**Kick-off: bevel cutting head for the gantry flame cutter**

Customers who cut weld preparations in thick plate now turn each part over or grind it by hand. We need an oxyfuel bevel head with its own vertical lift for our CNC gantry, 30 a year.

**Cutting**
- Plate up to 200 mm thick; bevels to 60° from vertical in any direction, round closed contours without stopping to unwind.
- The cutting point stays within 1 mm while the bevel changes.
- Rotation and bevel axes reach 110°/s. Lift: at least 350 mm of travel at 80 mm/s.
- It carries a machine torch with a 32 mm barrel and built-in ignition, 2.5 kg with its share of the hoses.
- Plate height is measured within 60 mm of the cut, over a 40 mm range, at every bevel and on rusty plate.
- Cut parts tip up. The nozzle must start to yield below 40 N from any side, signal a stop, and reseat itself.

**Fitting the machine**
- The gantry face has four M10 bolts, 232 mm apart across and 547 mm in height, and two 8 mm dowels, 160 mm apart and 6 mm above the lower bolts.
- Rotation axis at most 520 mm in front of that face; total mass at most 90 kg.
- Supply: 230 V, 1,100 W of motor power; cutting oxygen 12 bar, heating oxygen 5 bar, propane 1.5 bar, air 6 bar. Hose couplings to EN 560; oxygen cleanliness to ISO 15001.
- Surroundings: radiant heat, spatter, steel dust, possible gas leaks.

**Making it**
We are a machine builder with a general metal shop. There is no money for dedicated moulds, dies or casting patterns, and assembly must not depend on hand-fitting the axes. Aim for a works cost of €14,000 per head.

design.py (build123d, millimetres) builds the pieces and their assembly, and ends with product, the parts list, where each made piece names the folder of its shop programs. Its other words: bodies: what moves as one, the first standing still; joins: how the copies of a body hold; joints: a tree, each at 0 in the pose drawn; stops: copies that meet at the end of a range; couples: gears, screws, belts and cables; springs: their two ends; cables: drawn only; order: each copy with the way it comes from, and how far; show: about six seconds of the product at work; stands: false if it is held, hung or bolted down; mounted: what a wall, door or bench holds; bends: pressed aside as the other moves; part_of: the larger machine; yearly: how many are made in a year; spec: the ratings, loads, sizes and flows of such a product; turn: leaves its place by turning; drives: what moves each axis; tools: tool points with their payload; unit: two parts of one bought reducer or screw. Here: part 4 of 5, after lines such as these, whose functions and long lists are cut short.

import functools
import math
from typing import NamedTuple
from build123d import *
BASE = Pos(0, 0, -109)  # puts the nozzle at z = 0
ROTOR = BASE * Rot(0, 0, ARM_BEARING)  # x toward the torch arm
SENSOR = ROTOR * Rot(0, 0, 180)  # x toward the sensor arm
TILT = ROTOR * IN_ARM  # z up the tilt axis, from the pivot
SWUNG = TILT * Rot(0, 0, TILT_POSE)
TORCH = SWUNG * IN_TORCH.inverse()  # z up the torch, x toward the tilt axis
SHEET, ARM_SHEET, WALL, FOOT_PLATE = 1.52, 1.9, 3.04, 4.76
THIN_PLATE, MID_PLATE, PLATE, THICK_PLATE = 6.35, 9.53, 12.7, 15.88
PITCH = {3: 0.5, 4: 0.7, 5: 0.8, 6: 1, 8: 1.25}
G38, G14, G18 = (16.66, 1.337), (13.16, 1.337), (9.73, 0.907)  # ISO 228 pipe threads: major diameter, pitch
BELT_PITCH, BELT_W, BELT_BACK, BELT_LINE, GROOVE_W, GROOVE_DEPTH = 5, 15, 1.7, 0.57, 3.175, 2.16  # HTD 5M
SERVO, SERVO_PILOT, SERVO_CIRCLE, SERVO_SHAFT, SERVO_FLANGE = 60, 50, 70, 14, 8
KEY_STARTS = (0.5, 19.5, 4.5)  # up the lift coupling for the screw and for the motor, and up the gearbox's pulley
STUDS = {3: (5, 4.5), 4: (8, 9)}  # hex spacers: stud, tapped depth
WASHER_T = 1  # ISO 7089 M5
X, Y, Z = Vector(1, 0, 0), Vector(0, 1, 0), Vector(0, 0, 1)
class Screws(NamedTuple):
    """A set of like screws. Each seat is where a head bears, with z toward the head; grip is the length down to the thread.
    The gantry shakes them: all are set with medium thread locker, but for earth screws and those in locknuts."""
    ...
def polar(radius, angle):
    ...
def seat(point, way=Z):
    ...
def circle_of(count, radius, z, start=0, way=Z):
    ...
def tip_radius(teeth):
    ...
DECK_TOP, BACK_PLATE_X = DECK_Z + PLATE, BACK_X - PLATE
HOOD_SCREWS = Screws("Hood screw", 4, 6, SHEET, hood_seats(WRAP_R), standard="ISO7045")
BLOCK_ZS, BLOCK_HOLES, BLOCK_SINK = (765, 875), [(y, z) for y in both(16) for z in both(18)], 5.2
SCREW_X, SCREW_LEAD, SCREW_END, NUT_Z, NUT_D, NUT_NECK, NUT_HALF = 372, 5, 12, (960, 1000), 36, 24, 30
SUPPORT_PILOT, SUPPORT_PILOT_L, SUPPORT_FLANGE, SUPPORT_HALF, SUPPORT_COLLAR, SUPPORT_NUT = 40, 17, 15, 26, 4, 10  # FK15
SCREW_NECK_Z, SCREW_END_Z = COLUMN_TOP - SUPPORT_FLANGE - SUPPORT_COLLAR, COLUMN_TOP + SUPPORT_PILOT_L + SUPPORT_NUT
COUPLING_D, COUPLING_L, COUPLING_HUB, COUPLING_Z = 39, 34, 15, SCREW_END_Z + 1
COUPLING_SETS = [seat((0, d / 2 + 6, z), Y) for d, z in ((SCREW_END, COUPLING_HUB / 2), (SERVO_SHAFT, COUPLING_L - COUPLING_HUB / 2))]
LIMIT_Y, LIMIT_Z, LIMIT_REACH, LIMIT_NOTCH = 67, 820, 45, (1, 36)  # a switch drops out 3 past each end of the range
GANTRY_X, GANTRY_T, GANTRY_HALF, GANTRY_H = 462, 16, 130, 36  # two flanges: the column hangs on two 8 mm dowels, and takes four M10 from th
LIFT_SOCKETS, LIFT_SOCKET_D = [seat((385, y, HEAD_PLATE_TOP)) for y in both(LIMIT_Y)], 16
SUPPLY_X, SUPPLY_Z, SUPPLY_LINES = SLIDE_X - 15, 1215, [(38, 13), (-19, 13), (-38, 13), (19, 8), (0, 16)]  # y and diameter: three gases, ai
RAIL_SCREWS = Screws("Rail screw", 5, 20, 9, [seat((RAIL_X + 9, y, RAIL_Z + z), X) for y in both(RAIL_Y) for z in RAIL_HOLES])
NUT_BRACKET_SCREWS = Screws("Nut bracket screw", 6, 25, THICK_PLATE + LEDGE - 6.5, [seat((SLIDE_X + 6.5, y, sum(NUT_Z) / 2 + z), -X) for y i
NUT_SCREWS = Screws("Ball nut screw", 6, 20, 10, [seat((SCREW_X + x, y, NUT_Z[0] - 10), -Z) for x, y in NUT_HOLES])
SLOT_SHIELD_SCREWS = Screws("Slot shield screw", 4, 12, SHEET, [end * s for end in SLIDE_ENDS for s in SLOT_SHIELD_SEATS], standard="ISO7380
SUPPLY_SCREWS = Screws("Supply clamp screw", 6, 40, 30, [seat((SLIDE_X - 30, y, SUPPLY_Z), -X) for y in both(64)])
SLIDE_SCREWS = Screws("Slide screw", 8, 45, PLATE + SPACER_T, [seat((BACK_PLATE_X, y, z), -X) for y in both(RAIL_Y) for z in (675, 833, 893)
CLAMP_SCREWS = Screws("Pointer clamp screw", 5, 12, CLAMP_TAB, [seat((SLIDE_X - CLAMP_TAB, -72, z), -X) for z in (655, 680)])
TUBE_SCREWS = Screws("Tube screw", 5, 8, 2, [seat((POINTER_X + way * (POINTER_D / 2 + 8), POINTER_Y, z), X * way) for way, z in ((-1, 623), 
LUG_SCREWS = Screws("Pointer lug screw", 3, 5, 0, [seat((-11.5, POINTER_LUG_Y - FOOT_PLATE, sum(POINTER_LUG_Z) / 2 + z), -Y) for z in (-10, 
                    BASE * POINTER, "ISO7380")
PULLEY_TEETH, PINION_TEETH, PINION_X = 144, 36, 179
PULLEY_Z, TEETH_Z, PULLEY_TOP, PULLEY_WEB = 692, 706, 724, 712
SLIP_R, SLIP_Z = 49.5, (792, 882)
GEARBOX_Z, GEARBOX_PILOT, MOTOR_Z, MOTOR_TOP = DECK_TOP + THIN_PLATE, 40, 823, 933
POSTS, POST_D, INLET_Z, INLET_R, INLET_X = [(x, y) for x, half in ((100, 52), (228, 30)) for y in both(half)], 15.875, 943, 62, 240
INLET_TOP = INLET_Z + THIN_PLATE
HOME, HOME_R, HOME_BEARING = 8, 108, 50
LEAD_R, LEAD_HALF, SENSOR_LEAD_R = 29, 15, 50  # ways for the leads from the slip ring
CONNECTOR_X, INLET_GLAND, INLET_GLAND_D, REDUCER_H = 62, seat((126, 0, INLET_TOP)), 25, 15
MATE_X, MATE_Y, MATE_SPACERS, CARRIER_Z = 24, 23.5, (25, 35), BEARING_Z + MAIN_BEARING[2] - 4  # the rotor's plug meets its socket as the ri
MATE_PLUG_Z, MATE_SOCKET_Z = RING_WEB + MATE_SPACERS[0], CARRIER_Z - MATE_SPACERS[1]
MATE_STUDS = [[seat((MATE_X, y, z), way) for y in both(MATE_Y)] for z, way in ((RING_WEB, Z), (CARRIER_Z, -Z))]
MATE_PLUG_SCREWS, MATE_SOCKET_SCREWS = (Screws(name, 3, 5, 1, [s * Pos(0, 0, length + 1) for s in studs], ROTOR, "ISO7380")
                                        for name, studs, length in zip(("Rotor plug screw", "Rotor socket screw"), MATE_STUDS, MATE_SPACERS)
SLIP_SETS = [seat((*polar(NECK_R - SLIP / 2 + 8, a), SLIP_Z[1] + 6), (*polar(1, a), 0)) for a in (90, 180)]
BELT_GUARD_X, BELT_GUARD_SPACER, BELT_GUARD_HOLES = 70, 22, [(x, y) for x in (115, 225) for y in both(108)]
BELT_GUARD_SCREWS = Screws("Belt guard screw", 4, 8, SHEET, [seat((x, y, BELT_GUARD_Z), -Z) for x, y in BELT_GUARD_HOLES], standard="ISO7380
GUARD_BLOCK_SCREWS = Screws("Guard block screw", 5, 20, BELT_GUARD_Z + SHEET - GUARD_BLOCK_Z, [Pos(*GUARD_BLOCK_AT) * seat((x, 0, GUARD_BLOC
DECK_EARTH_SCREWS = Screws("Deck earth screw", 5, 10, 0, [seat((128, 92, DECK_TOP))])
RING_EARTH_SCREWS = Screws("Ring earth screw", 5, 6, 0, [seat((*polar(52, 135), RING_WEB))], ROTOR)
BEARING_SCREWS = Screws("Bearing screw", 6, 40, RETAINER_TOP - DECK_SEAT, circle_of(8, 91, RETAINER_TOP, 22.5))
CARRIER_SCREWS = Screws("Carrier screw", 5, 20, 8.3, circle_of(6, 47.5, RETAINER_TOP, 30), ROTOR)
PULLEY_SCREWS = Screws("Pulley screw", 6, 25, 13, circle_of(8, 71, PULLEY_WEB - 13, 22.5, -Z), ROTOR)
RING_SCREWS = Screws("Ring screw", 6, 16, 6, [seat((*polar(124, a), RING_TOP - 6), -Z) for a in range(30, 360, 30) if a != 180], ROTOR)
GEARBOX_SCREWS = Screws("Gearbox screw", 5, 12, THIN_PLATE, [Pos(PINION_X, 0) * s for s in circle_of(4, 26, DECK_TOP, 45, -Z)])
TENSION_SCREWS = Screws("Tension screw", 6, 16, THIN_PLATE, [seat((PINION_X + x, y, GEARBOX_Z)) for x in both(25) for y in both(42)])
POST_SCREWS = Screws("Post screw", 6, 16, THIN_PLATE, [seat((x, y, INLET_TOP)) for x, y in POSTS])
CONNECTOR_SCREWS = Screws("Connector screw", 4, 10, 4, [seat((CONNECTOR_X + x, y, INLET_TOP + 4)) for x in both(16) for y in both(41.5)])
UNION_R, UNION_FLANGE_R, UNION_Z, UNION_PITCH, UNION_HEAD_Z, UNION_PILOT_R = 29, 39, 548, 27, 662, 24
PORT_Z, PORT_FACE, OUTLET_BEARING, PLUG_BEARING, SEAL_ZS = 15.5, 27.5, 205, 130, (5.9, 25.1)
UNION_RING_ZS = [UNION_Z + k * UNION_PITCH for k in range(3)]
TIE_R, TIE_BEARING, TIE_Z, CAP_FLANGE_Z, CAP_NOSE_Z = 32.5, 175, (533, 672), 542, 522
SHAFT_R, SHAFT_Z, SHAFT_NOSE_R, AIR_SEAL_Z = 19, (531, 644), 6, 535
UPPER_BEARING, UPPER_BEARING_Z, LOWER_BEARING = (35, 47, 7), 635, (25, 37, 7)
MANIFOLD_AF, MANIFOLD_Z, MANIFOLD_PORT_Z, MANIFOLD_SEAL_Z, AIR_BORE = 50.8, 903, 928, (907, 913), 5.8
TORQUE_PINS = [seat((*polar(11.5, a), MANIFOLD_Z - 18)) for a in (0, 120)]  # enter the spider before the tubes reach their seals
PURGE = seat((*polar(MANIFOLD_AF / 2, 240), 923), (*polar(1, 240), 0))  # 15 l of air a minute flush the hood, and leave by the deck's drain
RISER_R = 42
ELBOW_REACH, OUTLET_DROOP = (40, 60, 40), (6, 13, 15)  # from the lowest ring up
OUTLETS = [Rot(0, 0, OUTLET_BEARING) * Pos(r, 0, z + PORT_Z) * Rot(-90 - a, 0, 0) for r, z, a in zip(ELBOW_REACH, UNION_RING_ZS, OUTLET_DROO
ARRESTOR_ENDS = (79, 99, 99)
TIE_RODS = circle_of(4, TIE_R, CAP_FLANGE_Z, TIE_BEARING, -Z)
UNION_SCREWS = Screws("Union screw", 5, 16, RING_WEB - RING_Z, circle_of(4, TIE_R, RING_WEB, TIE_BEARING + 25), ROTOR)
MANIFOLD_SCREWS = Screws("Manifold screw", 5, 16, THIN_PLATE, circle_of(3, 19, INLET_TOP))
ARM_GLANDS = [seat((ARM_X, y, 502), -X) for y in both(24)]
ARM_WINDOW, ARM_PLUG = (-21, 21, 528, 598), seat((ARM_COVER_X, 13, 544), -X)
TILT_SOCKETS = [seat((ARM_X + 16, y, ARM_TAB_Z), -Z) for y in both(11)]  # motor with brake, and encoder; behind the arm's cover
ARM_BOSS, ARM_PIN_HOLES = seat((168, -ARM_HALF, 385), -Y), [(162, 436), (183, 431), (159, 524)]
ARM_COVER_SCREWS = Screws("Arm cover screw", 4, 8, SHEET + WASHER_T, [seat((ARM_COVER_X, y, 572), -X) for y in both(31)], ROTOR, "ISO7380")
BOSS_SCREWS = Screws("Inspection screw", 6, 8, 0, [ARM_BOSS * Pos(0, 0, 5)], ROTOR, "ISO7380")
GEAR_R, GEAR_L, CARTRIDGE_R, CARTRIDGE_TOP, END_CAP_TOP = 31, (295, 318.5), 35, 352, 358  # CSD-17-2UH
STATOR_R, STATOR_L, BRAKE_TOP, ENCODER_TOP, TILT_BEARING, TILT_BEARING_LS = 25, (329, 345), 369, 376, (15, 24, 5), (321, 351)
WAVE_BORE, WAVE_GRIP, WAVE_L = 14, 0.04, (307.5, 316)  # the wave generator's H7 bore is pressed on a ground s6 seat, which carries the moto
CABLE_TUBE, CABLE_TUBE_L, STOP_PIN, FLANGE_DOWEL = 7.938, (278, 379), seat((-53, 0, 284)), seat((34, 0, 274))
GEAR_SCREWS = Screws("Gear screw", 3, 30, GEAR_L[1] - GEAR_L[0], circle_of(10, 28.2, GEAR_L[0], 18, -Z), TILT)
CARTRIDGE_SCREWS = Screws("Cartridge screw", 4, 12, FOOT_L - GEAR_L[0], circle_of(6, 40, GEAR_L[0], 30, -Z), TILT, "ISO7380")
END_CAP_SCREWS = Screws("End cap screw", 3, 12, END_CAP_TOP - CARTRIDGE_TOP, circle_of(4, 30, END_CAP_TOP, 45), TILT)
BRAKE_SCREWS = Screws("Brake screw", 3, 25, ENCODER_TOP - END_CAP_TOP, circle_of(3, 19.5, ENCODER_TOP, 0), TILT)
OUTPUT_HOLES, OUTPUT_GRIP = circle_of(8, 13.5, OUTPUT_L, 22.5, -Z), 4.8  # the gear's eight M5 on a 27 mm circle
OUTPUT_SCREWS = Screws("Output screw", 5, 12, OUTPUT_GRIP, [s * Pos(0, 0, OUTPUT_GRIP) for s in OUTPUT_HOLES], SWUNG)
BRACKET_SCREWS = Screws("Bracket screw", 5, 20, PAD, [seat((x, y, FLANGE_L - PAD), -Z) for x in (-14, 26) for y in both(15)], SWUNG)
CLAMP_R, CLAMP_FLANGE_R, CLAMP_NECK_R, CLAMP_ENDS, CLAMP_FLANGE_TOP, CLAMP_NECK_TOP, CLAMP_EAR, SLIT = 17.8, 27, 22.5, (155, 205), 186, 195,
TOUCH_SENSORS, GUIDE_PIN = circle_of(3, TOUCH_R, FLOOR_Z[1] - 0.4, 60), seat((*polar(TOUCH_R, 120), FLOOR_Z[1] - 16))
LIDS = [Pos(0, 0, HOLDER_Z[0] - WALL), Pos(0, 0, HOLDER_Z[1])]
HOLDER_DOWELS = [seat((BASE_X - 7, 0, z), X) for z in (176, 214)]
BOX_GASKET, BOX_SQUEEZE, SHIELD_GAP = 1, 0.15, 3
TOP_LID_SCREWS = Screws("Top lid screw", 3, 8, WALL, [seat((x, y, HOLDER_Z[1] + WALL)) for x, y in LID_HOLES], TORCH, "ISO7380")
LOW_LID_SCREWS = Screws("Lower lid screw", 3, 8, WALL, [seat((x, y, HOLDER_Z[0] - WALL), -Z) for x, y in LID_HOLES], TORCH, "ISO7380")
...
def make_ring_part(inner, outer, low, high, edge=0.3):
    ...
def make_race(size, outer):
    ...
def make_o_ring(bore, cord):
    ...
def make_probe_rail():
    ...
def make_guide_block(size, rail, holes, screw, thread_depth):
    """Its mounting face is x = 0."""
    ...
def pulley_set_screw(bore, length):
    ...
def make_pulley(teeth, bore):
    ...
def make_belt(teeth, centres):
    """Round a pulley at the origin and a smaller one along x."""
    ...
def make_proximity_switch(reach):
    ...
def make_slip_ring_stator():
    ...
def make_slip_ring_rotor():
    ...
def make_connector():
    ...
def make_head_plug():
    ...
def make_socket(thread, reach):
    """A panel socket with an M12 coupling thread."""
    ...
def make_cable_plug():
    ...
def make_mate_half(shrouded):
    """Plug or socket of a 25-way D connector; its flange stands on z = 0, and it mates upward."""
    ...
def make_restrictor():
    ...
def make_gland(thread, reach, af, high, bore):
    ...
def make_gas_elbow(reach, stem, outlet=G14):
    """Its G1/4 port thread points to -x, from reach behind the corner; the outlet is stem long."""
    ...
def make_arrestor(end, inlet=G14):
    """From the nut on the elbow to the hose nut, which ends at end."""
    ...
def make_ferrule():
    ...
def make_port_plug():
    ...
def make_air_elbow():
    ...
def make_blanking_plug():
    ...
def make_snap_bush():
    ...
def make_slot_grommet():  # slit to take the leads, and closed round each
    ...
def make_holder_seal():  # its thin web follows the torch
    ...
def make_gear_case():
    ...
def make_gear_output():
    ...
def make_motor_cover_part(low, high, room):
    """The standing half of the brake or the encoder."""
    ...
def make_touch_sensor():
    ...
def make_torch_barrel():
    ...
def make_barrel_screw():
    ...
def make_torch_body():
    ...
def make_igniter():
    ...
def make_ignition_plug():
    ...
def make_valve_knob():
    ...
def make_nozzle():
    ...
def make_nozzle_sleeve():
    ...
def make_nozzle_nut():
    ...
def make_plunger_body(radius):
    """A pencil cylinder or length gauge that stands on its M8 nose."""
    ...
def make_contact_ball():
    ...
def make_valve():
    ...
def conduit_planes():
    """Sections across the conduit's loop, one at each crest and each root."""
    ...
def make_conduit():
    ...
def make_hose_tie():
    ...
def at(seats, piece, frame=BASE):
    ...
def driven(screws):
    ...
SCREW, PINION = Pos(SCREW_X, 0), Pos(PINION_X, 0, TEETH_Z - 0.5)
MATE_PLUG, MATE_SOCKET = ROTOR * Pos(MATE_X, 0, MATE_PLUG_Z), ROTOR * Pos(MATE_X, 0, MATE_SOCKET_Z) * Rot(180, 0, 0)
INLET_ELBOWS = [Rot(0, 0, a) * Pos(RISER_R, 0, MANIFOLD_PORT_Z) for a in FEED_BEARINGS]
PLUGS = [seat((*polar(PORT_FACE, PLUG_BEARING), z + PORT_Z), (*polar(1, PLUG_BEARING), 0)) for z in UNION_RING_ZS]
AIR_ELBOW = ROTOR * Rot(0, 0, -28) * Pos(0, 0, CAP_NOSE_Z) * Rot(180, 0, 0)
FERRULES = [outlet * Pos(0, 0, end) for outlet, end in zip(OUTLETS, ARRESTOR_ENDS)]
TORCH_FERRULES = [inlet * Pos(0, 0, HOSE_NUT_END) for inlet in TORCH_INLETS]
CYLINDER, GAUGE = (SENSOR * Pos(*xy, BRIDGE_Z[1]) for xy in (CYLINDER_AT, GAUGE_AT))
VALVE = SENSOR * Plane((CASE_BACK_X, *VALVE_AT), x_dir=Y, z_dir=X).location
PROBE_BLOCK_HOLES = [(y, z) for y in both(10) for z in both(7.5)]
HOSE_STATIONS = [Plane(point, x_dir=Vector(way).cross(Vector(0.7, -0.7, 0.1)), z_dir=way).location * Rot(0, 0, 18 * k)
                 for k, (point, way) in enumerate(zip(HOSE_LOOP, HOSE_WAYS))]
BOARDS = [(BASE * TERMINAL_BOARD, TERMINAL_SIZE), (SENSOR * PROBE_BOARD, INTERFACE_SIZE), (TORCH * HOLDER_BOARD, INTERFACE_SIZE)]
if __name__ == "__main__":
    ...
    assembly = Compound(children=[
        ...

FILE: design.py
        BASE * PINION * make_keyed_shaft(GEARBOX_Z - 36 - PINION.position.Z, GEARBOX_Z + 19 - PINION.position.Z, KEY_STARTS[2]),  # Gearbox shaft-1
        BASE * PINION * make_pulley(PINION_TEETH, SERVO_SHAFT),  # Drive pulley-1
        BASE * Pos(0, 0, TEETH_Z + 1.5) * make_belt((PULLEY_TEETH, PINION_TEETH), PINION_X),  # Rotation belt-1
        BASE * Pos(*polar(HOME_R, HOME_BEARING), DECK_TOP) * make_proximity_switch(PLATE),  # Home switch-1
        BASE * make_slip_ring_stator(),  # Slip ring stator-1
        ROTOR * make_slip_ring_rotor(),  # Slip ring rotor-1
        *at(SLIP_SETS, make_set_screw(4, 8), ROTOR),  # Slip ring set screw
        *at(MATE_STUDS[0], make_stud_spacer(3, MATE_SPACERS[0]), ROTOR),  # Plug spacer
        *at(MATE_STUDS[1], make_stud_spacer(3, MATE_SPACERS[1]), ROTOR),  # Socket spacer
        MATE_PLUG * make_mate_half(True),  # Rotor plug-1
        MATE_SOCKET * make_mate_half(False),  # Rotor socket-1
        *driven(MATE_PLUG_SCREWS),  # Rotor plug screw
        *driven(MATE_SOCKET_SCREWS),  # Rotor socket screw
        *at([Pos(x, y, DECK_TOP) for x, y in POSTS], make_post()),  # Post
        BASE * make_inlet_plate(),  # Inlet plate-1
        BASE * make_manifold(),  # Manifold-1
        *at(feed_seats(MANIFOLD_SEAL_Z[0]), make_o_ring(9.5, 1.5)),  # Gas tube seal
        BASE * Pos(0, 0, MANIFOLD_SEAL_Z[1]) * make_o_ring(6.3, 1.5),  # Air tube seal-1
        *at(INLET_ELBOWS[::2], make_gas_elbow(RISER_R - MANIFOLD_AF / 2, 50)),  # Inlet elbow
        BASE * INLET_ELBOWS[1] * make_gas_elbow(RISER_R - MANIFOLD_AF / 2, 50, G38),  # Fuel inlet elbow-1
        *at(TORQUE_PINS, make_dowel(4, 28)),  # Torque pin
        BASE * PURGE * make_restrictor(),  # Purge restrictor-1
        BASE * Pos(0, 0, INLET_Z) * make_gland(G18[0], 6, 13, 24, 6),  # Air inlet-1
        BASE * Pos(CONNECTOR_X, 0, INLET_TOP) * make_connector(),  # Head connector-1
        BASE * Pos(CONNECTOR_X, 0, INLET_TOP) * make_head_plug(),  # Head plug-1
        BASE * TERMINAL_BOARD * make_terminal_board(),  # Terminal board-1
        *at([board for board, _ in BOARDS[1:]], make_interface_board(), Location()),  # Interface board
        *at([s for board in BOARDS for s in board_seats(*board)], make_stud_spacer(3, BOARD_SPACER), Location()),  # Board spacer
        *driven(BEARING_SCREWS),  # Bearing screw
        *driven(CARRIER_SCREWS),  # Carrier screw
        *driven(PULLEY_SCREWS),  # Pulley screw
        *driven(RING_SCREWS),  # Ring screw
        *driven(GEARBOX_SCREWS),  # Gearbox screw
        *driven(TENSION_SCREWS),  # Tension screw
        *driven(POST_SCREWS),  # Post screw
        *driven(CONNECTOR_SCREWS),  # Connector screw
        *driven(MANIFOLD_SCREWS),  # Manifold screw
        *driven(TERMINAL_SCREWS),  # Terminal board screw
        *driven(DECK_EARTH_SCREWS),  # Deck earth screw
        BASE * make_union_shaft(),  # Union shaft-1
        *at(feed_seats(0), make_gas_tube()),  # Gas tube
        BASE * make_air_tube(),  # Air tube-1
        BASE * make_tube_spider(),  # Tube spider-1
        *at([Pos(0, 0, z) for z in UNION_RING_ZS], make_union_ring(), ROTOR),  # Union ring
        *at([Pos(0, 0, z + dz) for z in UNION_RING_ZS for dz in SEAL_ZS], make_o_ring(2 * SHAFT_R, 2.5)),  # Union seal
        BASE * Pos(0, 0, AIR_SEAL_Z) * make_o_ring(2 * SHAFT_NOSE_R, 1.5),  # Air seal-1
        ROTOR * make_union_top_ring(),  # Union top ring-1
        ROTOR * make_union_head(),  # Union head-1
        ROTOR * make_union_cap(),  # Union cap-1
        BASE * Pos(0, 0, UPPER_BEARING_Z) * make_race(UPPER_BEARING, True),  # Upper union bearing outer-1
        BASE * Pos(0, 0, UPPER_BEARING_Z) * make_race(UPPER_BEARING, False),  # Upper union bearing inner-1
        BASE * Pos(0, 0, UNION_Z - LOWER_BEARING[2]) * make_race(LOWER_BEARING, True),  # Lower union bearing outer-1
        BASE * Pos(0, 0, UNION_Z - LOWER_BEARING[2]) * make_race(LOWER_BEARING, False),  # Lower union bearing inner-1
        *at(circle_of(4, TIE_R, 0, TIE_BEARING), make_tie_rod(), ROTOR),  # Tie rod
        *at(TIE_RODS, make_nut(5, 8, 4.7), ROTOR),  # Tie rod nut
        *at(PLUGS, make_port_plug(), ROTOR),  # Port plug
        *at(OUTLETS[::2], make_gas_elbow(ELBOW_REACH[0] - PORT_FACE, 21), ROTOR),  # Oxygen elbow
        ROTOR * OUTLETS[1] * make_gas_elbow(ELBOW_REACH[1] - PORT_FACE, 21, G38),  # Fuel elbow-1
        ROTOR * OUTLETS[0] * make_arrestor(ARRESTOR_ENDS[0]),  # Check valve-1
        ROTOR * OUTLETS[1] * make_arrestor(ARRESTOR_ENDS[1], G38),  # Fuel arrestor-1
        ROTOR * OUTLETS[2] * make_arrestor(ARRESTOR_ENDS[2]),  # Flashback arrestor-1
        ROTOR * FERRULES[0] * make_ferrule(),  # Check valve ferrule-1
        ROTOR * FERRULES[1] * make_ferrule(),  # Fuel ferrule-1
        ROTOR * FERRULES[2] * make_ferrule(),  # Arrestor ferrule-1
        AIR_ELBOW * make_air_elbow(),  # Air elbow-1
        *at(HOSE_STATIONS[:5], make_hose_tie()),  # Hose tie
        *driven(UNION_SCREWS),  # Union screw
        ROTOR * make_ring(),  # Ring-1
        *driven(RING_EARTH_SCREWS),  # Ring earth screw
        ROTOR * make_drum(),  # Drum-1
        ROTOR * make_arm_shell(),  # Arm shell-1
        ROTOR * make_arm_back(),  # Arm back-1
        ROTOR * make_arm_front(),  # Arm front-1
        ROTOR * make_arm_tab(),  # Arm tab-1
        *at(TILT_SOCKETS, make_socket(12, 8), ROTOR),  # Tilt socket
        *at(TILT_SOCKETS, make_cable_plug(), ROTOR),  # Tilt plug
        TILT * make_arm_foot(),  # Arm foot-1
        ROTOR * ARM_BOSS * make_arm_boss(),  # Arm boss-1
        ROTOR * make_arm_gasket(),  # Arm gasket-1
        *at([s * Pos(0, 0, -ARM_COVER_SCREWS.grip) for s in ARM_COVER_SCREWS.seats], make_ring_part(2.65, 5, 0, WASHER_T, 0), ROTOR),  # Arm cover washer
        *at([s * Pos(0, 0, -ARM_COVER_SCREWS.grip - WALL) * Rot(180, 0, 0) for s in ARM_COVER_SCREWS.seats], make_clinch_nut(4), ROTOR),  # Arm cover nut
        ROTOR * make_arm_cover(),  # Arm cover-1
        ROTOR * ARM_PLUG * make_blanking_plug(),  # Blanking plug-1
        *at(ARM_GLANDS, make_gland(12, 5, 16, 13, 7.4), ROTOR),  # Arm gland
        *driven(ARM_COVER_SCREWS),  # Arm cover screw
        *driven(BOSS_SCREWS),  # Inspection screw
        TILT * make_tilt_housing(),  # Tilt housing-1
        TILT * make_tilt_end_cap(),  # Tilt end cap-1
        TILT * make_tilt_shaft(),  # Tilt shaft-1
        TILT * make_gear_case(),  # Circular spline-1
        SWUNG * make_gear_output(),  # Flexspline-1
        TILT * make_ring_part(WAVE_BORE / 2, 21.4, *WAVE_L),  # Wave generator-1
        TILT * make_ring_part(15, STATOR_R - 0.02, *STATOR_L),  # Tilt stator-1
        TILT * make_ring_part(8.62, 14.6, STATOR_L[0] + 1, STATOR_L[1] - 1),  # Tilt rotor-1
        *at([Pos(0, 0, z) for z in TILT_BEARING_LS], make_race(TILT_BEARING, True), TILT),  # Tilt bearing outer
        *at([Pos(0, 0, z) for z in TILT_BEARING_LS], make_race(TILT_BEARING, False), TILT),  # Tilt bearing inner
        TILT * make_motor_cover_part(END_CAP_TOP, BRAKE_TOP, 13),  # Tilt brake-1
        TILT * make_ring_part(7.02, 13, END_CAP_TOP + 2, BRAKE_TOP - 1),  # Brake hub-1
        TILT * make_motor_cover_part(BRAKE_TOP, ENCODER_TOP, 12),  # Tilt encoder-1
        TILT * make_ring_part(7.02, 12, BRAKE_TOP + 1, ENCODER_TOP - 1),  # Encoder ring-1
        SWUNG * make_cable_tube(),  # Cable tube-1
        SWUNG * make_tilt_flange(),  # Tilt flange-1
        SWUNG * FLANGE_DOWEL * make_dowel(4, 16),  # Flange dowel-1
        TILT * STOP_PIN * make_dowel(6, 28),  # Stop pin-1
        TILT * STOP_PIN * make_ring_part(2.9, 5, 0, 15.5),  # Stop buffer-1
        *driven(GEAR_SCREWS),  # Gear screw
        *driven(CARTRIDGE_SCREWS),  # Cartridge screw
        *driven(END_CAP_SCREWS),  # End cap screw
        *driven(BRAKE_SCREWS),  # Brake screw
        *driven(OUTPUT_SCREWS),  # Output screw
        *driven(BRACKET_SCREWS),  # Bracket screw
        TORCH * make_torch_bracket(),  # Torch bracket-1
        TORCH * make_holder_base(),  # Holder base-1
        TORCH * make_holder_body(),  # Holder body-1
        TORCH * make_spring_guide(),  # Spring guide-1
        TORCH * make_holder_shell(),  # Holder shell-1
        *at(LIDS, make_holder_lid(), TORCH),  # Holder lid
        *at(LIDS, make_holder_seal(), TORCH),  # Holder seal
        TORCH * make_clamp_sleeve(),  # Clamp sleeve-1
        TORCH * Pos(0, 0, CLAMP_FLANGE_TOP) * make_holder_spring(),  # Holder spring-1
        *at(TOUCH_SENSORS, make_touch_sensor(), TORCH),  # Touch sensor
        TORCH * GUIDE_PIN * make_dowel(3, 24),  # Guide pin-1
        *at(HOLDER_DOWELS, make_dowel(5, 36), TORCH),  # Holder dowel
        TORCH * make_junction_box(),  # Junction box-1
        TORCH * make_junction_gasket(),  # Junction gasket-1
        TORCH * make_junction_cover(),  # Junction cover-1
        TORCH * make_slot_grommet(),  # Slot grommet-1
        TORCH * make_heat_shield(),  # Heat shield-1
        *at([s * Pos(0, 0, -SHIELD_SCREWS.grip) for s in SHIELD_SCREWS.seats], make_ring_part(2.15, 4, 0, SHIELD_GAP, 0), TORCH),  # Shield spacer
        *driven(TOP_LID_SCREWS),  # Top lid screw
        *driven(LOW_LID_SCREWS),  # Lower lid screw
        *driven(SHELL_SCREWS),  # Shell screw
        *driven(HOLDER_SCREWS),  # Holder screw
        *driven(BASE_SCREWS),  # Base screw
        *driven(BOX_SCREWS),  # Junction box screw
        *driven(EARTH_SCREWS),  # Earth screw
        *driven(BOX_COVER_SCREWS),  # Box cover screw
        *driven(SHIELD_SCREWS),  # Shield screw
        *driven(TORCH_SCREWS),  # Torch clamp screw
        *driven(HOLDER_BOARD_SCREWS),  # Holder board screw
        TORCH * make_torch_barrel(),  # Torch barrel-1
        *at(BARREL_SCREWS, make_barrel_screw(), TORCH),  # Barrel screw
        TORCH * make_torch_body(),  # Torch body-1
        TORCH * make_igniter(),  # Igniter-1
        *at(IGNITER_SCREWS, make_barrel_screw(), TORCH),  # Igniter screw
        TORCH * Pos(*IGNITION_PLUG) * make_ignition_plug(),  # Ignition plug-1
        TORCH * seat((-11, -1, 269), -X) * make_valve_knob(),  # Oxygen knob-1
        TORCH * seat((19, 1, 269), X) * make_valve_knob(),  # Fuel knob-1
        *at(TORCH_FERRULES, make_ferrule(), TORCH),  # Torch ferrule
        TORCH * make_nozzle(),  # Nozzle-1
        TORCH * make_nozzle_sleeve(),  # Nozzle sleeve-1
        TORCH * make_nozzle_nut(),  # Nozzle nut-1
        *at(SENSOR_SIDES, make_sensor_arm_side(), SENSOR),  # Sensor arm side
        SENSOR * make_sensor_arm_outer(),  # Sensor arm outer-1
        SENSOR * make_sensor_arm_inner(),  # Sensor arm inner-1
        SENSOR * make_sensor_arm_foot(),  # Sensor arm foot-1
        SENSOR * SENSOR_LEAD * make_snap_bush(),  # Sensor lead bush-1
        SENSOR * make_sensor_box(),  # Sensor box-1
        SENSOR * make_sensor_box_back(),  # Sensor box back-1
        SENSOR * make_sensor_hood(),  # Sensor hood-1
        *at([s * Pos(0, 0, -CASE_SCREWS.grip) * Rot(180, 0, 0) for s in CASE_SCREWS.seats], make_clinch_nut(5), SENSOR),  # Sensor box nut
        *at([s * Rot(180, 0, 0) for s in canopy_seats(-SHEET)], make_clinch_nut(4), SENSOR),  # Sensor hood nut
        *at([s * Pos(0, 0, -SHEET - CASE_SPACER) for s in CASE_FRONT_SCREWS.seats], make_hex_spacer(CASE_SPACER), SENSOR),  # Box spacer
        *at([s * Pos(0, 0, -WALL - PROBE_SPACER) for s in PROBE_BACK_SCREWS.seats], make_hex_spacer(PROBE_SPACER), SENSOR),  # Probe spacer
        VALVE * make_valve(),  # Probe valve-1
        SENSOR * make_probe_plate(),  # Probe plate-1
        SENSOR * make_probe_floor(),  # Probe floor-1
        SENSOR * make_probe_bridge(),  # Probe bridge-1
        SENSOR * make_probe_cover(),  # Probe cover-1
        SENSOR * Pos(PROBE_PLATE_X, 0, PROBE_RAIL_Z[0]) * make_probe_rail(),  # Probe rail-1
        SENSOR * Pos(SLIDER_X, 0, sum(SLIDER_Z) / 2) * make_guide_block((27, 34.7, 13), (12, 8), PROBE_BLOCK_HOLES, 3, 3.5),  # Probe block-1
        SENSOR * make_probe_slider(),  # Probe slider-1
        CYLINDER * make_plunger_body(5.5),  # Probe cylinder-1
        CYLINDER * make_ring_part(0, 2, SLIDER_Z[1] - BRIDGE_Z[1] - 8, 72),  # Piston rod-1
        GAUGE * make_plunger_body(5),  # Probe encoder-1
        GAUGE * make_ring_part(0, 2, SLIDER_Z[1] - BRIDGE_Z[1] - 8, 72),  # Encoder plunger-1
        FINGER * make_probe_rod(),  # Probe rod-1
        FINGER * Pos(0, 0, SLIDER_Z[0] - 3) * make_nut(6, 10, 3),  # Rod nut-1
        FINGER * make_probe_finger(),  # Probe finger-1
        FINGER * Pos(0, 0, FINGER_Z) * make_nut(6, 10, 5.2),  # Finger nut-1
        FINGER * BALL_SEAT * make_contact_ball(),  # Contact ball-1
        *at(CONDUIT_ENDS, make_gland(20, 6, 24, 13, 15), SENSOR),  # Conduit fitting
        *at([s * Pos(0, 0, -SHEET - 3) for s in CONDUIT_ENDS], make_nut(20, 24, 3), SENSOR),  # Conduit nut
        SENSOR * make_conduit(),  # Conduit-1
        *driven(CASE_SCREWS),  # Sensor box screw
        *driven(CASE_FRONT_SCREWS),  # Box front screw
        *driven(CASE_BACK_SCREWS),  # Box back screw
        *driven(PROBE_BACK_SCREWS),  # Probe back screw
        *driven(PROBE_PLATE_SCREWS),  # Probe plate screw
        *driven(PROBE_RAIL_SCREWS),  # Probe rail screw
        *driven(SLIDER_SCREWS),  # Slider screw
        *driven(BRIDGE_SCREWS),  # Bridge screw
        *driven(FLOOR_SCREWS),  # Probe floor screw
        *driven(PROBE_COVER_SCREWS),  # Probe cover screw
        *driven(VALVE_SCREWS),  # Valve screw
        *driven(CANOPY_SCREWS),  # Sensor hood screw
        *driven(PROBE_BOARD_SCREWS),  # Probe board screw
    ])


# ================================================================ product
YELLOW, BLACK, ANODISED = "#f7a800 paint", "black paint", "#1d1d20 anodised"
ALUMINIUM, STEEL, SHEET_STEEL, STAINLESS = "aluminium 6061-T6", "mild steel S235", "steel DC01", "stainless steel 303"
SCREW_SETS = [value for value in list(globals().values()) if isinstance(value, Screws)]
COUNTS = {
    **dict.fromkeys(("Column rib", "Lift rail", "Spacer bar", "Slot shield", "Lift buffer", "Limit switch", "Lift socket", "Slide dowel", "Motor key", "Coupling set screw",
                     "Guard block nut", "Slip ring set screw", "Plug spacer", "Socket spacer", "Inlet elbow", "Torque pin", "Oxygen elbow", "Arm gland", "Tilt socket",
                     "Tilt plug", "Arm cover washer", "Arm cover nut", "Tilt bearing outer", "Tilt bearing inner", "Holder lid", "Holder seal", "Holder dowel",
                     "Barrel screw", "Sensor arm side", "Sensor hood nut", "Conduit fitting", "Conduit nut", "Pointer gland"), 2),
    **dict.fromkeys(("Gas tube seal", "Gas tube", "Union ring", "Port plug", "Touch sensor", "Shield spacer", "Igniter screw", "Torch ferrule"), 3),
    **dict.fromkeys(("Lift block", "Column dowel", "Belt guard spacer", "Post", "Tie rod", "Tie rod nut", "Sensor box nut", "Box spacer", "Probe spacer"), 4),
    "Hood nut": 5, "Union seal": 6, **{s.name: len(s.seats) for s in SCREW_SETS},
}


def copies(*names):
    """Every copy of each piece; a name with a number stands for that copy alone."""
    names = [n.name if isinstance(n, Screws) else n for n in names]
    return [c for n in names for c in ([n] if n[-1].isdigit() or n[0] == "@" else [f"{n}-{k + 1}" for k in range(COUNTS.get(n, 1))])]


def numbered(name, first, last):
    return [f"{name}-{k}" for k in range(first, last + 1)]


def point(frame, *local):
    return [round(v, 3) for v in (frame * Pos(*local)).position]


def heading(frame, way=Z):
    return [round(v, 5) for v in (frame * Pos(way)).position - frame.position]


def made(material, finish, *names):
    return {name: {"folder": name.lower().replace(" ", "_"), "material": material, "finish": finish} for name in names}


def bought(what, finish, grams, *names, **more):
    """The parts of one unit; grams is a weight for each, or one for all."""
    weights = grams if isinstance(grams, tuple) else (grams,) * len(names)
    return {name: {"bought": what, "finish": finish, "grams": weight, **more} for name, weight in zip(names, weights)}


def standard(what, *names):
    return {name: {"bought": what} for name in names}


def thread(male, size, seats, depth, start=0):
    d, pitch = size if isinstance(size, tuple) else (size, PITCH[size])
    return [{"male": male, "d": d, "pitch": pitch, "from": point(s, 0, 0, -start), "to": point(s, 0, 0, -depth)} for s in seats]


def elbow_threads(reach, stem, outlet=G14):
    return thread(True, G14, [seat((-reach, 0, 0), X)], 7) + thread(True, outlet, [Pos(0, 0, stem)], 8)


def put(names, way, travel, frame=BASE):
    return {"put": copies(*([names] if isinstance(names, str) else names)), "from": heading(frame, way), "travel": travel}


def each(name, seats, travel, frame=Location(), first=1):
    """One step for all copies that come from the same side."""
    sides = {}
    for k, place in enumerate(seats, first):
        sides.setdefault(tuple(heading(frame * place)), []).append(f"{name}-{k}")
    return [{"put": names, "from": list(way), "travel": travel} for way, names in sides.items()]


def screw_in(*sets):
    return [step for s in sets for step in each(s.name, s.seats, s.length + 45, s.frame)]


def group(name, first, *steps):
    return {"group": name, "steps": [{"put": copies(first)}, *steps]}


def through(body, frame, *stations):
    """Points of a cable on one body, each with the way that it runs there."""
    return [[body, point(frame, *place), heading(frame, Vector(way).normalized())] for place, way in stations]


def backward(run):
    return [[body, place, [-v for v in way]] for body, place, way in run[::-1]]


def cable(d, finish, *runs):
    return {"d": d, "finish": finish, "through": [station for run in runs for station in run]}

def in_bundle(place, first=0):
    """A line's way through the tied hose loop, at its place in the bundle."""
    return [through("rotor" if k < 5 else "torch", BASE * station, ((*place, 0), Z))[0] for k, station in enumerate(HOSE_STATIONS)][first:]


def plug(body, board, place, *stations):
    """A lead that rises from a plug on a board; the stations are on the board too."""
    return through(body, board, ((*place, BOARD_T + PLUG_H), Z), *stations)


def down_spindle(lane):
    """From the slip ring to the rotor's socket."""
    return through("rotor", ROTOR, ((LEAD_R - 1, lane, SLIP_Z[0] - 6), -Z), ((LEAD_R - 1, lane, CARRIER_Z), -Z), ((MATE_X + 2, lane, MATE_SOCKET_Z + 10), -Z))


def into_torch_arm(lane):
    return through("rotor", ROTOR, ((65, lane, 697), X), ((88, lane, 697), X), ((114, lane, 683), (0.62, 0, -0.78)), ((137, lane, 640), (0.3, 0, -0.95)))


def down_torch_arm(lane):
    return through("rotor", ROTOR, ((MATE_X + 6, lane, MATE_PLUG_Z - 6), X)) + into_torch_arm(lane)


def from_tilt_plug(k, *stations):
    return through("rotor", ROTOR * TILT_SOCKETS[k], ((0, 0, 44), Z)) + through("rotor", ROTOR, *stations)


def to_supply_clamp(k, start, crest):
    """A line of the machine, from the head over crest to its place in the clamp."""
    y = SUPPLY_LINES[k][0]
    return through("head", BASE, (start, Z), ((crest[0], y, crest[1]), (1, 0, 0.15)), *(((SUPPLY_X, y, SUPPLY_Z + z), Z) for z in (-15, 15, 25)))


def to_gantry(z):
    """A line of the machine, from a plug of the lift motor."""
    return through("column", BASE, ((SCREW_X + SERVO / 2 + 10, 0, z), X), ((GANTRY_X, 0, z - 10), (1, 0, -0.3)))


def down_sensor_arm(lane):
    return through("rotor", SENSOR, ((SENSOR_LEAD_R, lane, 688), (0.55, 0, -0.83)), ((90, lane, 652), (0.9, 0, -0.4)), ((170, lane, 620), (0.7, 0, -0.7)),
                   ((222, lane, 535), (0.35, 0, -0.94)), ((248, lane, 405), -Z),
                   ((248, lane, SENSOR_LEAD_Z + 15), -Z), ((233, lane, SENSOR_LEAD_Z), -X))


def along_conduit(lane):
    """From the sensor box to the probe."""
    return [through("rotor", SENSOR * plane.location, ((lane, 0, 0), Z))[0] for plane in conduit_planes()[::4]]


def welds(*pairs):
    return [[*copies(a, b), "weld"] for a, b in pairs]  # MIG fillets; TIG on the thin covers


def joined(how, host, *names):
    return [[copy, *copies(host), how] for copy in copies(*names)]


ORIGIN = [Location()]
PINION_HUB = tip_radius(PINION_TEETH) - GROOVE_DEPTH - SERVO_SHAFT / 2
TORCH_UNIT = "oxyfuel machine cutting torch, 32 mm barrel, with 24 V ignition, valves and hose couplings"
TORCH_PARTS = ("Torch barrel", "Barrel screw", "Torch body", "Igniter", "Igniter screw", "Ignition plug", "Oxygen knob", "Fuel knob", "Torch ferrule")
GEAR_MOTOR = "AC servo gear motor 400 W, 12 N m at 300 rpm from its 10:1 planetary gearbox, with absolute encoder and thermal protector"
LIFT_SERVO = "AC servo motor 600 W 1.9 N m 3000 rpm, IP65, with absolute encoder, thermal protector and 24 V 1.9 N m brake"
TILT_GEAR = "strain wave gear size 17, 100:1, flat unit with crossed roller bearing and FKM seal (CSD-17-100-2UH)"
LIFT_GUIDE, PROBE_GUIDE, CONDUIT = "profile rail size 20 with HGH20 blocks and wipers", "miniature profile rail MGN12 with block", "metal conduit 22 mm with M20 fittings"
BALL_SCREW, SCREW_SUPPORT = "ball screw 20 x 5 with flanged nut, ends machined", "fixed support bearing unit FK15 with locknut"
CHECK_VALVE, ARRESTOR = "cutting oxygen check valve G1/4 with hose coupling, EN 560", "oxygen flashback arrestor G1/4 with hose coupling, EN 560"
FUEL_ARRESTOR = "fuel gas flashback arrestor G3/8 left-hand with hose coupling, EN 560"
UNION_BEARING = "sealed stainless ball bearing {}, {} x {} x {}, with PFPE grease for oxygen"

PIECES = {
    **made(ALUMINIUM, "aluminium", "Column plate", "Column rib", "Column foot", "Column top", "Motor mount", "Nut bracket", "Bearing housing", "Bearing retainer",
           "Slip ring carrier", "Main pulley", "Gearbox plate", "Post", "Tilt end cap", "Probe bridge", "Probe slider", "Inlet plate"),
    **made(ALUMINIUM, "#4a4a44 anodised", "Spindle"),
    **made(ALUMINIUM, YELLOW, "Slide plate", "Spacer bar", "Pointer clamp"),
    **made(ALUMINIUM, ANODISED, "Union head", "Union cap", "Probe plate", "Tilt housing", "Tilt flange", "Torch bracket", "Holder base", "Holder body", "Junction box",
           "Probe floor", "Guard block"),
    **made(STEEL, YELLOW, "Housing wall", "Guard band", "Guard lid", "Deck", "Back plate", "Ring", "Drum", "Arm shell", "Arm back", "Arm front", "Arm foot", "Arm boss",
           "Arm tab", "Sensor arm foot", "Pointer tube", "Pointer lug", "Pointer sleeve", "Pointer cap"),
    **made(SHEET_STEEL, YELLOW, "Column cover", "Column door", "Column hatch", "Belt guard", "Wrap band", "Shoulder", "Hood wall", "Hood top", "Arm cover",
           "Sensor arm side", "Sensor arm outer",
           "Sensor arm inner"),
    **made(SHEET_STEEL, BLACK, "Sensor box", "Sensor box back", "Sensor hood", "Probe cover", "Holder shell", "Holder lid", "Junction cover"),
    **made(STAINLESS, "stainless steel", "Tie rod", "Clamp sleeve", "Probe finger"),
    **made("stainless steel 420", "stainless steel", "Probe rod"),
    **made("stainless steel 304", "stainless steel", "Union shaft", "Gas tube", "Air tube", "Tube spider", "Cable tube", "Heat shield", "Slot shield"),
    **made("spring steel", "blackened steel", "Holder spring"),
    **made("brass C360", "bronze", "Union ring", "Union top ring"),
    **made("brass C360", "brass", "Manifold", "Spring guide"),
    **made("alloy steel 42CrMo4", "blackened steel", "Tilt shaft"),
    **made("foam", "black rubber", "Arm gasket"),
    **made("silicone", "black rubber", "Junction gasket"),
    **made("FR4", "green plastic", "Terminal board", "Interface board"),
    **{s.name: {"bought": f"{s.standard} M{s.m}x{s.length}", "finish": "zinc steel"} for s in SCREW_SETS},
    **standard("ISO4026 M4x6", "Pulley set screw", "Coupling set screw"), **standard("ISO4026 M4x8", "Slip ring set screw"), **standard("ISO4026 M5x8", "Laser set screw"),
    **standard("ISO7089 M5", "Arm cover washer"), **standard("ISO4035 M6", "Rod nut"), **standard("ISO2338 6x20", "Column dowel"), **standard("ISO2338 4x28", "Torque pin"),
    **standard("ISO2338 8x40", "Slide dowel"), **standard("ISO2338 8x14", "Home target"), **standard("ISO2338 6x16", "Ring dowel"),
    **standard("ISO2338 4x16", "Flange dowel"), **standard("ISO2338 3x24", "Guide pin"), **standard("ISO2338 5x36", "Holder dowel"),
    **standard("ISO4032 M5", "Tie rod nut"), **standard("ISO4032 M6", "Finger nut"), **standard("CLINCH M4", "Hood nut", "Arm cover nut", "Sensor hood nut"),
    **standard("CLINCH M5", "Sensor box nut", "Guard block nut"),
    **standard("BEARING 6002", "Foot bearing outer", "Foot bearing inner"), **standard("BEARING 6802", "Tilt bearing outer", "Tilt bearing inner"),
    **bought("hardened dowel pin ISO 8734, 6 x 28", "steel", 6.1, "Stop pin", material="bearing steel 100Cr6"),
    **bought("parallel key DIN 6885 A, 4 x 4 x 14", "steel", 1.7, "Screw key"), **bought("parallel key DIN 6885 A, 5 x 5 x 14", "steel", 2.5, "Motor key"),
    **bought(UNION_BEARING.format(6807, *UPPER_BEARING), "stainless steel", (18, 10), "Upper union bearing outer", "Upper union bearing inner"),
    **bought(UNION_BEARING.format(6805, *LOWER_BEARING), "stainless steel", (14, 8), "Lower union bearing outer", "Lower union bearing inner"),
    **bought("crossed roller bearing RB11020, 110 x 160 x 20", "steel", (850, 710), "Main bearing outer", "Main bearing inner"),
    **bought("lip seal 120 x 140 x 7.5 FKM", "black rubber", 45, "Lip seal", material="rubber FKM"),
    **bought("O-ring 38 x 2.5 FKM, cleaned for oxygen", "black rubber", 1.2, "Union seal", material="rubber FKM"),
    **bought("O-ring 12 x 1.5 FKM", "black rubber", 0.2, "Air seal", material="rubber FKM"),
    **bought("O-ring 9.5 x 1.5 FKM, cleaned for oxygen", "black rubber", 0.1, "Gas tube seal", material="rubber FKM"),
    **bought("O-ring 6.3 x 1.5 FKM", "black rubber", 0.1, "Air tube seal", material="rubber FKM"),
    **bought(LIFT_GUIDE, "steel", 1390, "Lift rail"),
    **bought(LIFT_GUIDE, "steel", 300, "Lift block", threads=thread(False, 5, [seat((0, y, z), -X) for y, z in BLOCK_HOLES], 6)),
    **bought(PROBE_GUIDE, "steel", 57, "Probe rail"),
    **bought(PROBE_GUIDE, "steel", 34, "Probe block", threads=thread(False, 3, [seat((0, y, z), -X) for y, z in PROBE_BLOCK_HOLES], 3.5)),
    **bought(BALL_SCREW, "steel", 1300, "Ball screw", threads=thread(True, (15, 1), [Pos(0, 0, SCREW_END_Z)], 13)), **bought(BALL_SCREW, "steel", 330, "Ball nut"),
    **bought(SCREW_SUPPORT, "blackened steel", 330, "Screw support"),
    **bought(SCREW_SUPPORT, "blackened steel", 60, "Support inner ring", threads=thread(False, (15, 1), [Pos(0, 0, SCREW_END_Z)], SUPPORT_NUT)),
    **bought(LIFT_SERVO, "black paint", 2200, "Lift motor"),
    **bought(LIFT_SERVO, "steel", 59, "Lift motor shaft"),
    **bought(GEAR_MOTOR, "aluminium", 950, "Rotation gearbox", threads=thread(False, 5, circle_of(4, 26, GEARBOX_Z, 45, -Z), 8)),
    **bought(GEAR_MOTOR, "black paint", 1300, "Rotation motor"),
    **bought(GEAR_MOTOR, "steel", 66, "Gearbox shaft"),
    **bought(f"timing pulley HTD 5M, {PINION_TEETH} teeth, 15 mm, steel, bore {SERVO_SHAFT} with keyway", "steel", 330, "Drive pulley",
             threads=thread(False, 4, [pulley_set_screw(SERVO_SHAFT, PINION_HUB)], PINION_HUB)),
    **bought("steel disc coupling 39 x 34, 8 N m, bores 12 and 14 with keyways", "blackened steel", 230, "Lift coupling",
             threads=[t for s, d in zip(COUPLING_SETS, (SCREW_END, SERVO_SHAFT)) for t in thread(False, 4, [s], 6, 6 + (d - COUPLING_D) / 2)]),
    **bought("toothed belt HTD 5M, 850 x 15", "black rubber", 52, "Rotation belt", material="rubber CR"),
    **bought("polyurethane buffer 30 x 40, 90 Shore A, with M8 stud", "black rubber", 45, "Lift buffer", material="TPU", threads=thread(True, 8, ORIGIN, 10)),
    **bought("polyurethane buffer sleeve 10 x 6 x 15", "black rubber", 1, "Stop buffer", material="TPU"),
    **bought("inductive limit switch M8 x 1, 24 V, 2 mm on any metal", "nickel", 25, "Limit switch", threads=thread(True, (HOME, 1), ORIGIN, LIMIT_REACH)),
    **bought("inductive home switch M8 x 1, 24 V", "nickel", 15, "Home switch", threads=thread(True, (HOME, 1), ORIGIN, PLATE)),
    **bought("inductive sensor M5 x 0.5, 24 V", "nickel", 4, "Touch sensor", threads=thread(True, (5, 0.5), ORIGIN, 20)),
    **bought("through-bore slip ring 38.1 mm, 24 ways, 5 A 400 V, gold contacts", "black paint", 1100, "Slip ring stator"),
    **bought("through-bore slip ring 38.1 mm, 24 ways, 5 A 400 V, gold contacts", "aluminium", 300, "Slip ring rotor", threads=thread(False, 4, SLIP_SETS, 8, -2.9)),
    **bought("keyed heavy-duty connector size 10B, 42 poles and earth, 10 A 250 V", "dark grey paint", 220, "Head connector"),
    **bought("keyed heavy-duty plug in a top-entry hood size 10B, 42 poles and earth, 10 A 250 V", "black paint", 260, "Head plug"),
    **bought("keyed panel socket M12 with M16 x 1.5 thread, 4 poles", "nickel", 16, "Lift socket", threads=thread(True, (LIFT_SOCKET_D, 1.5), ORIGIN, 12)),
    **bought("keyed panel socket M12, 8 A 63 V; one coding for motor and brake, another for the encoder", "nickel", 12, "Tilt socket",
             threads=thread(True, (12, 1), ORIGIN, 8) + thread(True, (12, 1), [Pos(0, 0, 14)], 9)),
    **bought("keyed cable plug M12, 8 A 63 V; one coding for motor and brake, another for the encoder", "black plastic", 14, "Tilt plug",
             threads=thread(False, (12, 1), [seat((0, 0, 6), -Z)], 8)),
    **bought("floating blind-mate D plug, 25 ways, 7.5 A", "nickel", 14, "Rotor plug"), **bought("blind-mate D socket, 25 ways, 7.5 A", "nickel", 14, "Rotor socket"),
    **bought("split strain relief block for five lines, 148 x 30 x 30", "black plastic", 105, "Supply clamp", material="PP"),
    **bought("laser pointer module 16 mm, 24 V 0.1 W", "black paint", 30, "Laser pointer"),
    **bought("conduit gland M16 x 1.5", "nickel", 22, "Pointer gland", threads=thread(True, (16, 1.5), ORIGIN, 12)),
    **bought("reducer M25 x 1.5 to M16 x 1.5", "nickel", 85, "Inlet reducer",
             threads=thread(True, (INLET_GLAND_D, 1.5), ORIGIN, 12) + thread(False, (16, 1.5), [Pos(0, 0, REDUCER_H)], 15)),
    **bought("conduit gland M12 x 1", "nickel", 14, "Arm gland", threads=thread(True, (12, 1), ORIGIN, 5)),
    **bought("cable gland M20 x 1.5 with blanking insert", "black plastic", 10, "Spare gland", material="PA6", threads=thread(True, (20, 1.5), ORIGIN, 10)),
    **bought(CONDUIT, "nickel", 28, "Conduit fitting", threads=thread(True, (20, 1.5), ORIGIN, 6)),
    **bought(CONDUIT, "zinc steel", 70, "Conduit"),
    **bought("locknut M20 x 1.5", "nickel", 4, "Conduit nut", threads=thread(False, (20, 1.5), [Pos(0, 0, 3)], 3)),
    **bought("snap-in blanking plug 12 mm", "black plastic", 0.5, "Blanking plug", material="PA6"),
    **bought("snap-in cable bush 18 mm", "black plastic", 0.6, "Sensor lead bush", material="PA6"),
    **bought("diaphragm grommet for a 46 mm hole and a 32 mm tube", "black rubber", 3, "Holder seal", material="silicone"),
    **bought("spacer bush 4.3 x 8 x 3", "stainless steel", 0.8, "Shield spacer"),
    **bought("slit oval cable seal 44 x 14 for four leads", "black rubber", 2.5, "Slot grommet", material="silicone"),
    **bought("cable tie 3.6 mm", "white plastic", 0.6, "Hose tie", material="PA6"),
    **{name: {"bought": f"hex spacer M{m} x {length}, male and female", "finish": "brass", "grams": grams,
              "threads": thread(True, m, ORIGIN, STUDS[m][0]) + thread(False, m, [Pos(0, 0, length)], STUDS[m][1])}
       for name, m, length, grams in (("Board spacer", 3, BOARD_SPACER, 1.3), ("Belt guard spacer", 4, BELT_GUARD_SPACER, 7.5),
                                      ("Plug spacer", 3, MATE_SPACERS[0], 5.5), ("Socket spacer", 3, MATE_SPACERS[1], 7.7))},
    **{name: {"bought": f"hex spacer M4 x {length}, tapped through", "finish": "zinc steel", "grams": length / 4, "threads": thread(False, 4, [Pos(0, 0, length)],
            length)} for name, length in (("Box spacer", CASE_SPACER), ("Probe spacer", PROBE_SPACER))},
    # Elbows are set to their angle with an oxygen-safe thread sealant. Fuel couplings are G3/8 left-hand and oxygen couplings G1/4 right-hand, so no hose fits the wrong gas
    **bought("gas elbow G1/4 with long stem", "brass", 55, "Inlet elbow", threads=elbow_threads(RISER_R - MANIFOLD_AF / 2, 50)[:1]),
    **bought("fuel gas elbow G1/4 with long stem G3/8 left-hand, EN 560", "brass", 62, "Fuel inlet elbow", threads=elbow_threads(RISER_R - MANIFOLD_AF / 2, 50)[:1]),
    **bought("air bleed restrictor M5, 0.5 mm orifice, with silencer", "brass", 4, "Purge restrictor", threads=thread(True, 5, ORIGIN, 5)),
    **bought("gas elbow G1/4", "brass", 40, "Oxygen elbow", threads=elbow_threads(ELBOW_REACH[0] - PORT_FACE, 21)),
    **bought("long fuel gas elbow G1/4 with outlet G3/8 left-hand, EN 560", "brass", 76, "Fuel elbow", threads=elbow_threads(ELBOW_REACH[1] - PORT_FACE, 21, G38)),
    **bought(CHECK_VALVE, "brass", 90, "Check valve", threads=thread(False, G14, [seat((0, 0, 13), -Z)], 8)),
    **bought(ARRESTOR, "brass", 120, "Flashback arrestor", threads=thread(False, G14, [seat((0, 0, 13), -Z)], 8)),
    **bought(CHECK_VALVE, "stainless steel", 9, "Check valve ferrule"),
    **bought(ARRESTOR, "stainless steel", 9, "Arrestor ferrule"),
    **bought(FUEL_ARRESTOR, "brass", 125, "Fuel arrestor", threads=thread(False, G38, [seat((0, 0, 13), -Z)], 8)),
    **bought(FUEL_ARRESTOR, "stainless steel", 9, "Fuel ferrule"),
    **bought("port plug G1/4 with seal", "brass", 18, "Port plug", threads=thread(True, G14, ORIGIN, 7)),
    **bought("push-in air fitting G1/8", "nickel", 14, "Air inlet", threads=thread(True, G18, ORIGIN, 6)),
    **bought("push-in air elbow G1/8", "black plastic", 9, "Air elbow", threads=thread(True, G18, ORIGIN, 6)),
    **bought(TILT_GEAR, "steel", (250, 45), "Circular spline", "Wave generator"),
    **bought(TILT_GEAR, "steel", 165, "Flexspline", threads=thread(False, 5, OUTPUT_HOLES, 8)),
    **bought("frameless servo motor 50 mm, 100 W, 0.3 N m, 48 V, with thermal protector", "copper", (125, 45), "Tilt stator", "Tilt rotor"),
    **bought("spring-applied brake 24 V 5 W, 0.4 N m", "blackened steel", (85, 20), "Tilt brake", "Brake hub"),
    **bought("absolute magnetic ring encoder, 19 bit, multi-turn", "black plastic", (14, 8), "Tilt encoder", "Encoder ring"),
    **bought(TORCH_UNIT, "#1558b0 paint", 140, "Torch barrel"), **bought(TORCH_UNIT, "zinc steel", 0.3, "Barrel screw", "Igniter screw"),
    **bought(TORCH_UNIT, "brass", 1150, "Torch body", threads=thread(True, (30, 1.5), [Pos(0, 0, 77)], 13) + thread(False, (20, 1), [seat((0, 0, 64), -Z)], 9)),
    **bought(TORCH_UNIT, "grey paint", 90, "Igniter"), **bought(TORCH_UNIT, "black plastic", 15, "Ignition plug"),
    **bought(TORCH_UNIT, "stainless steel", 9, "Torch ferrule"),
    **bought(TORCH_UNIT, "#1558b0 paint", 8, "Oxygen knob"), **bought(TORCH_UNIT, "red paint", 8, "Fuel knob"),
    **bought("cutting nozzle for plate to 200 mm", "copper", 150, "Nozzle", threads=thread(True, (20, 1), [Pos(0, 0, 72)], 8)),
    **bought("ceramic nozzle shield 32 mm long, with knurled nut", "#eadcd6 plastic", 34, "Nozzle sleeve"),
    **bought("ceramic nozzle shield 32 mm long, with knurled nut", "nickel", 80, "Nozzle nut", threads=thread(False, (30, 1.5), [Pos(0, 0, 77)], 15)),
    **bought("pneumatic cylinder, bore 10, stroke 50, 6 bar", "stainless steel", 35, "Probe cylinder", threads=thread(True, (8, 1), ORIGIN, 8)),
    **bought("pneumatic cylinder, bore 10, stroke 50, 6 bar", "steel", 11, "Piston rod", threads=thread(True, 4, [Pos(0, 0, SLIDER_Z[1] - BRIDGE_Z[1])], 8)),
    **bought("linear encoder, plunger type, 50 mm, 24 V", "black paint", 45, "Probe encoder", threads=thread(True, (8, 1), ORIGIN, 8)),
    **bought("linear encoder, plunger type, 50 mm, 24 V", "steel", 11, "Encoder plunger", threads=thread(True, 4, [Pos(0, 0, SLIDER_Z[1] - BRIDGE_Z[1])], 8)),
    **bought("5/2 solenoid valve 24 V 1 W with regulator", "black plastic", 55, "Probe valve"),
    **bought("hardened contact ball 17 mm with M4 stud", "chrome", 20, "Contact ball", threads=thread(True, 4, ORIGIN, 6)),
}
for name, threads in {
    "Post": thread(True, 8, ORIGIN, 12, 2.65),
    "Deck": thread(False, 8, [Pos(x, y, DECK_TOP) for x, y in POSTS], PLATE),
    "Tie rod": thread(True, 5, [Pos(0, 0, TIE_Z[1]), seat((0, 0, TIE_Z[0]), -Z)], 12),
    "Union head": thread(False, 5, circle_of(4, TIE_R, UNION_HEAD_Z, TIE_BEARING, -Z), 11),
    "Probe rod": thread(True, 6, [Pos(0, 0, ROD_Z[1])], 14) + thread(True, 6, [seat((0, 0, ROD_Z[0]), -Z)], 17),
    "Probe slider": thread(False, 6, [seat((ROD_X, 0, SLIDER_Z[0]), -Z)], 10),
    "Probe finger": thread(False, 6, [Pos(0, 0, FINGER_Z)], 10),
}.items():
    PIECES[name]["threads"] = threads

BODIES = {
    "column": copies("Column plate"),
    "head": copies(
        "Lift rail", "Slide plate", "Spacer bar", "Nut bracket", "Ball nut", "Slide dowel", RAIL_SCREWS, NUT_BRACKET_SCREWS, NUT_SCREWS, SLIDE_SCREWS, DECK_EARTH_SCREWS,
        "Pointer clamp", "Pointer tube", "Pointer sleeve", "Pointer cap", "Laser pointer", "Pointer gland", TUBE_SCREWS, "Laser set screw", CLAMP_SCREWS,
        "Pointer lug", LUG_SCREWS, "Slot shield", SLOT_SHIELD_SCREWS, "Supply clamp", SUPPLY_SCREWS,
        "Spare gland", "Belt guard", "Belt guard spacer", BELT_GUARD_SCREWS, "Guard block", "Guard block nut", GUARD_BLOCK_SCREWS,
        "Housing wall", "Guard band", "Guard lid", "Deck", "Back plate", "Hood nut", "Wrap band", "Shoulder", "Hood wall", "Hood top", HOOD_SCREWS,
        "Bearing housing", "Bearing retainer", "Main bearing outer", "Lip seal", BEARING_SCREWS, "Gearbox plate", "Rotation gearbox", "Rotation motor", "Rotation belt",
        GEARBOX_SCREWS, TENSION_SCREWS,
        "Home switch", "Slip ring stator", "Post", POST_SCREWS, "Inlet plate", "Manifold", MANIFOLD_SCREWS, "Gas tube seal", "Air tube seal", "Inlet elbow", "Air inlet",
        "Fuel inlet elbow", "Torque pin", "Purge restrictor", "Inlet reducer", "Head connector", "Head plug", CONNECTOR_SCREWS,
        "Terminal board", *numbered("Board spacer", 1, 4), TERMINAL_SCREWS, "Union shaft", "Gas tube", "Air tube", "Tube spider",
        "Upper union bearing inner", "Lower union bearing inner"),
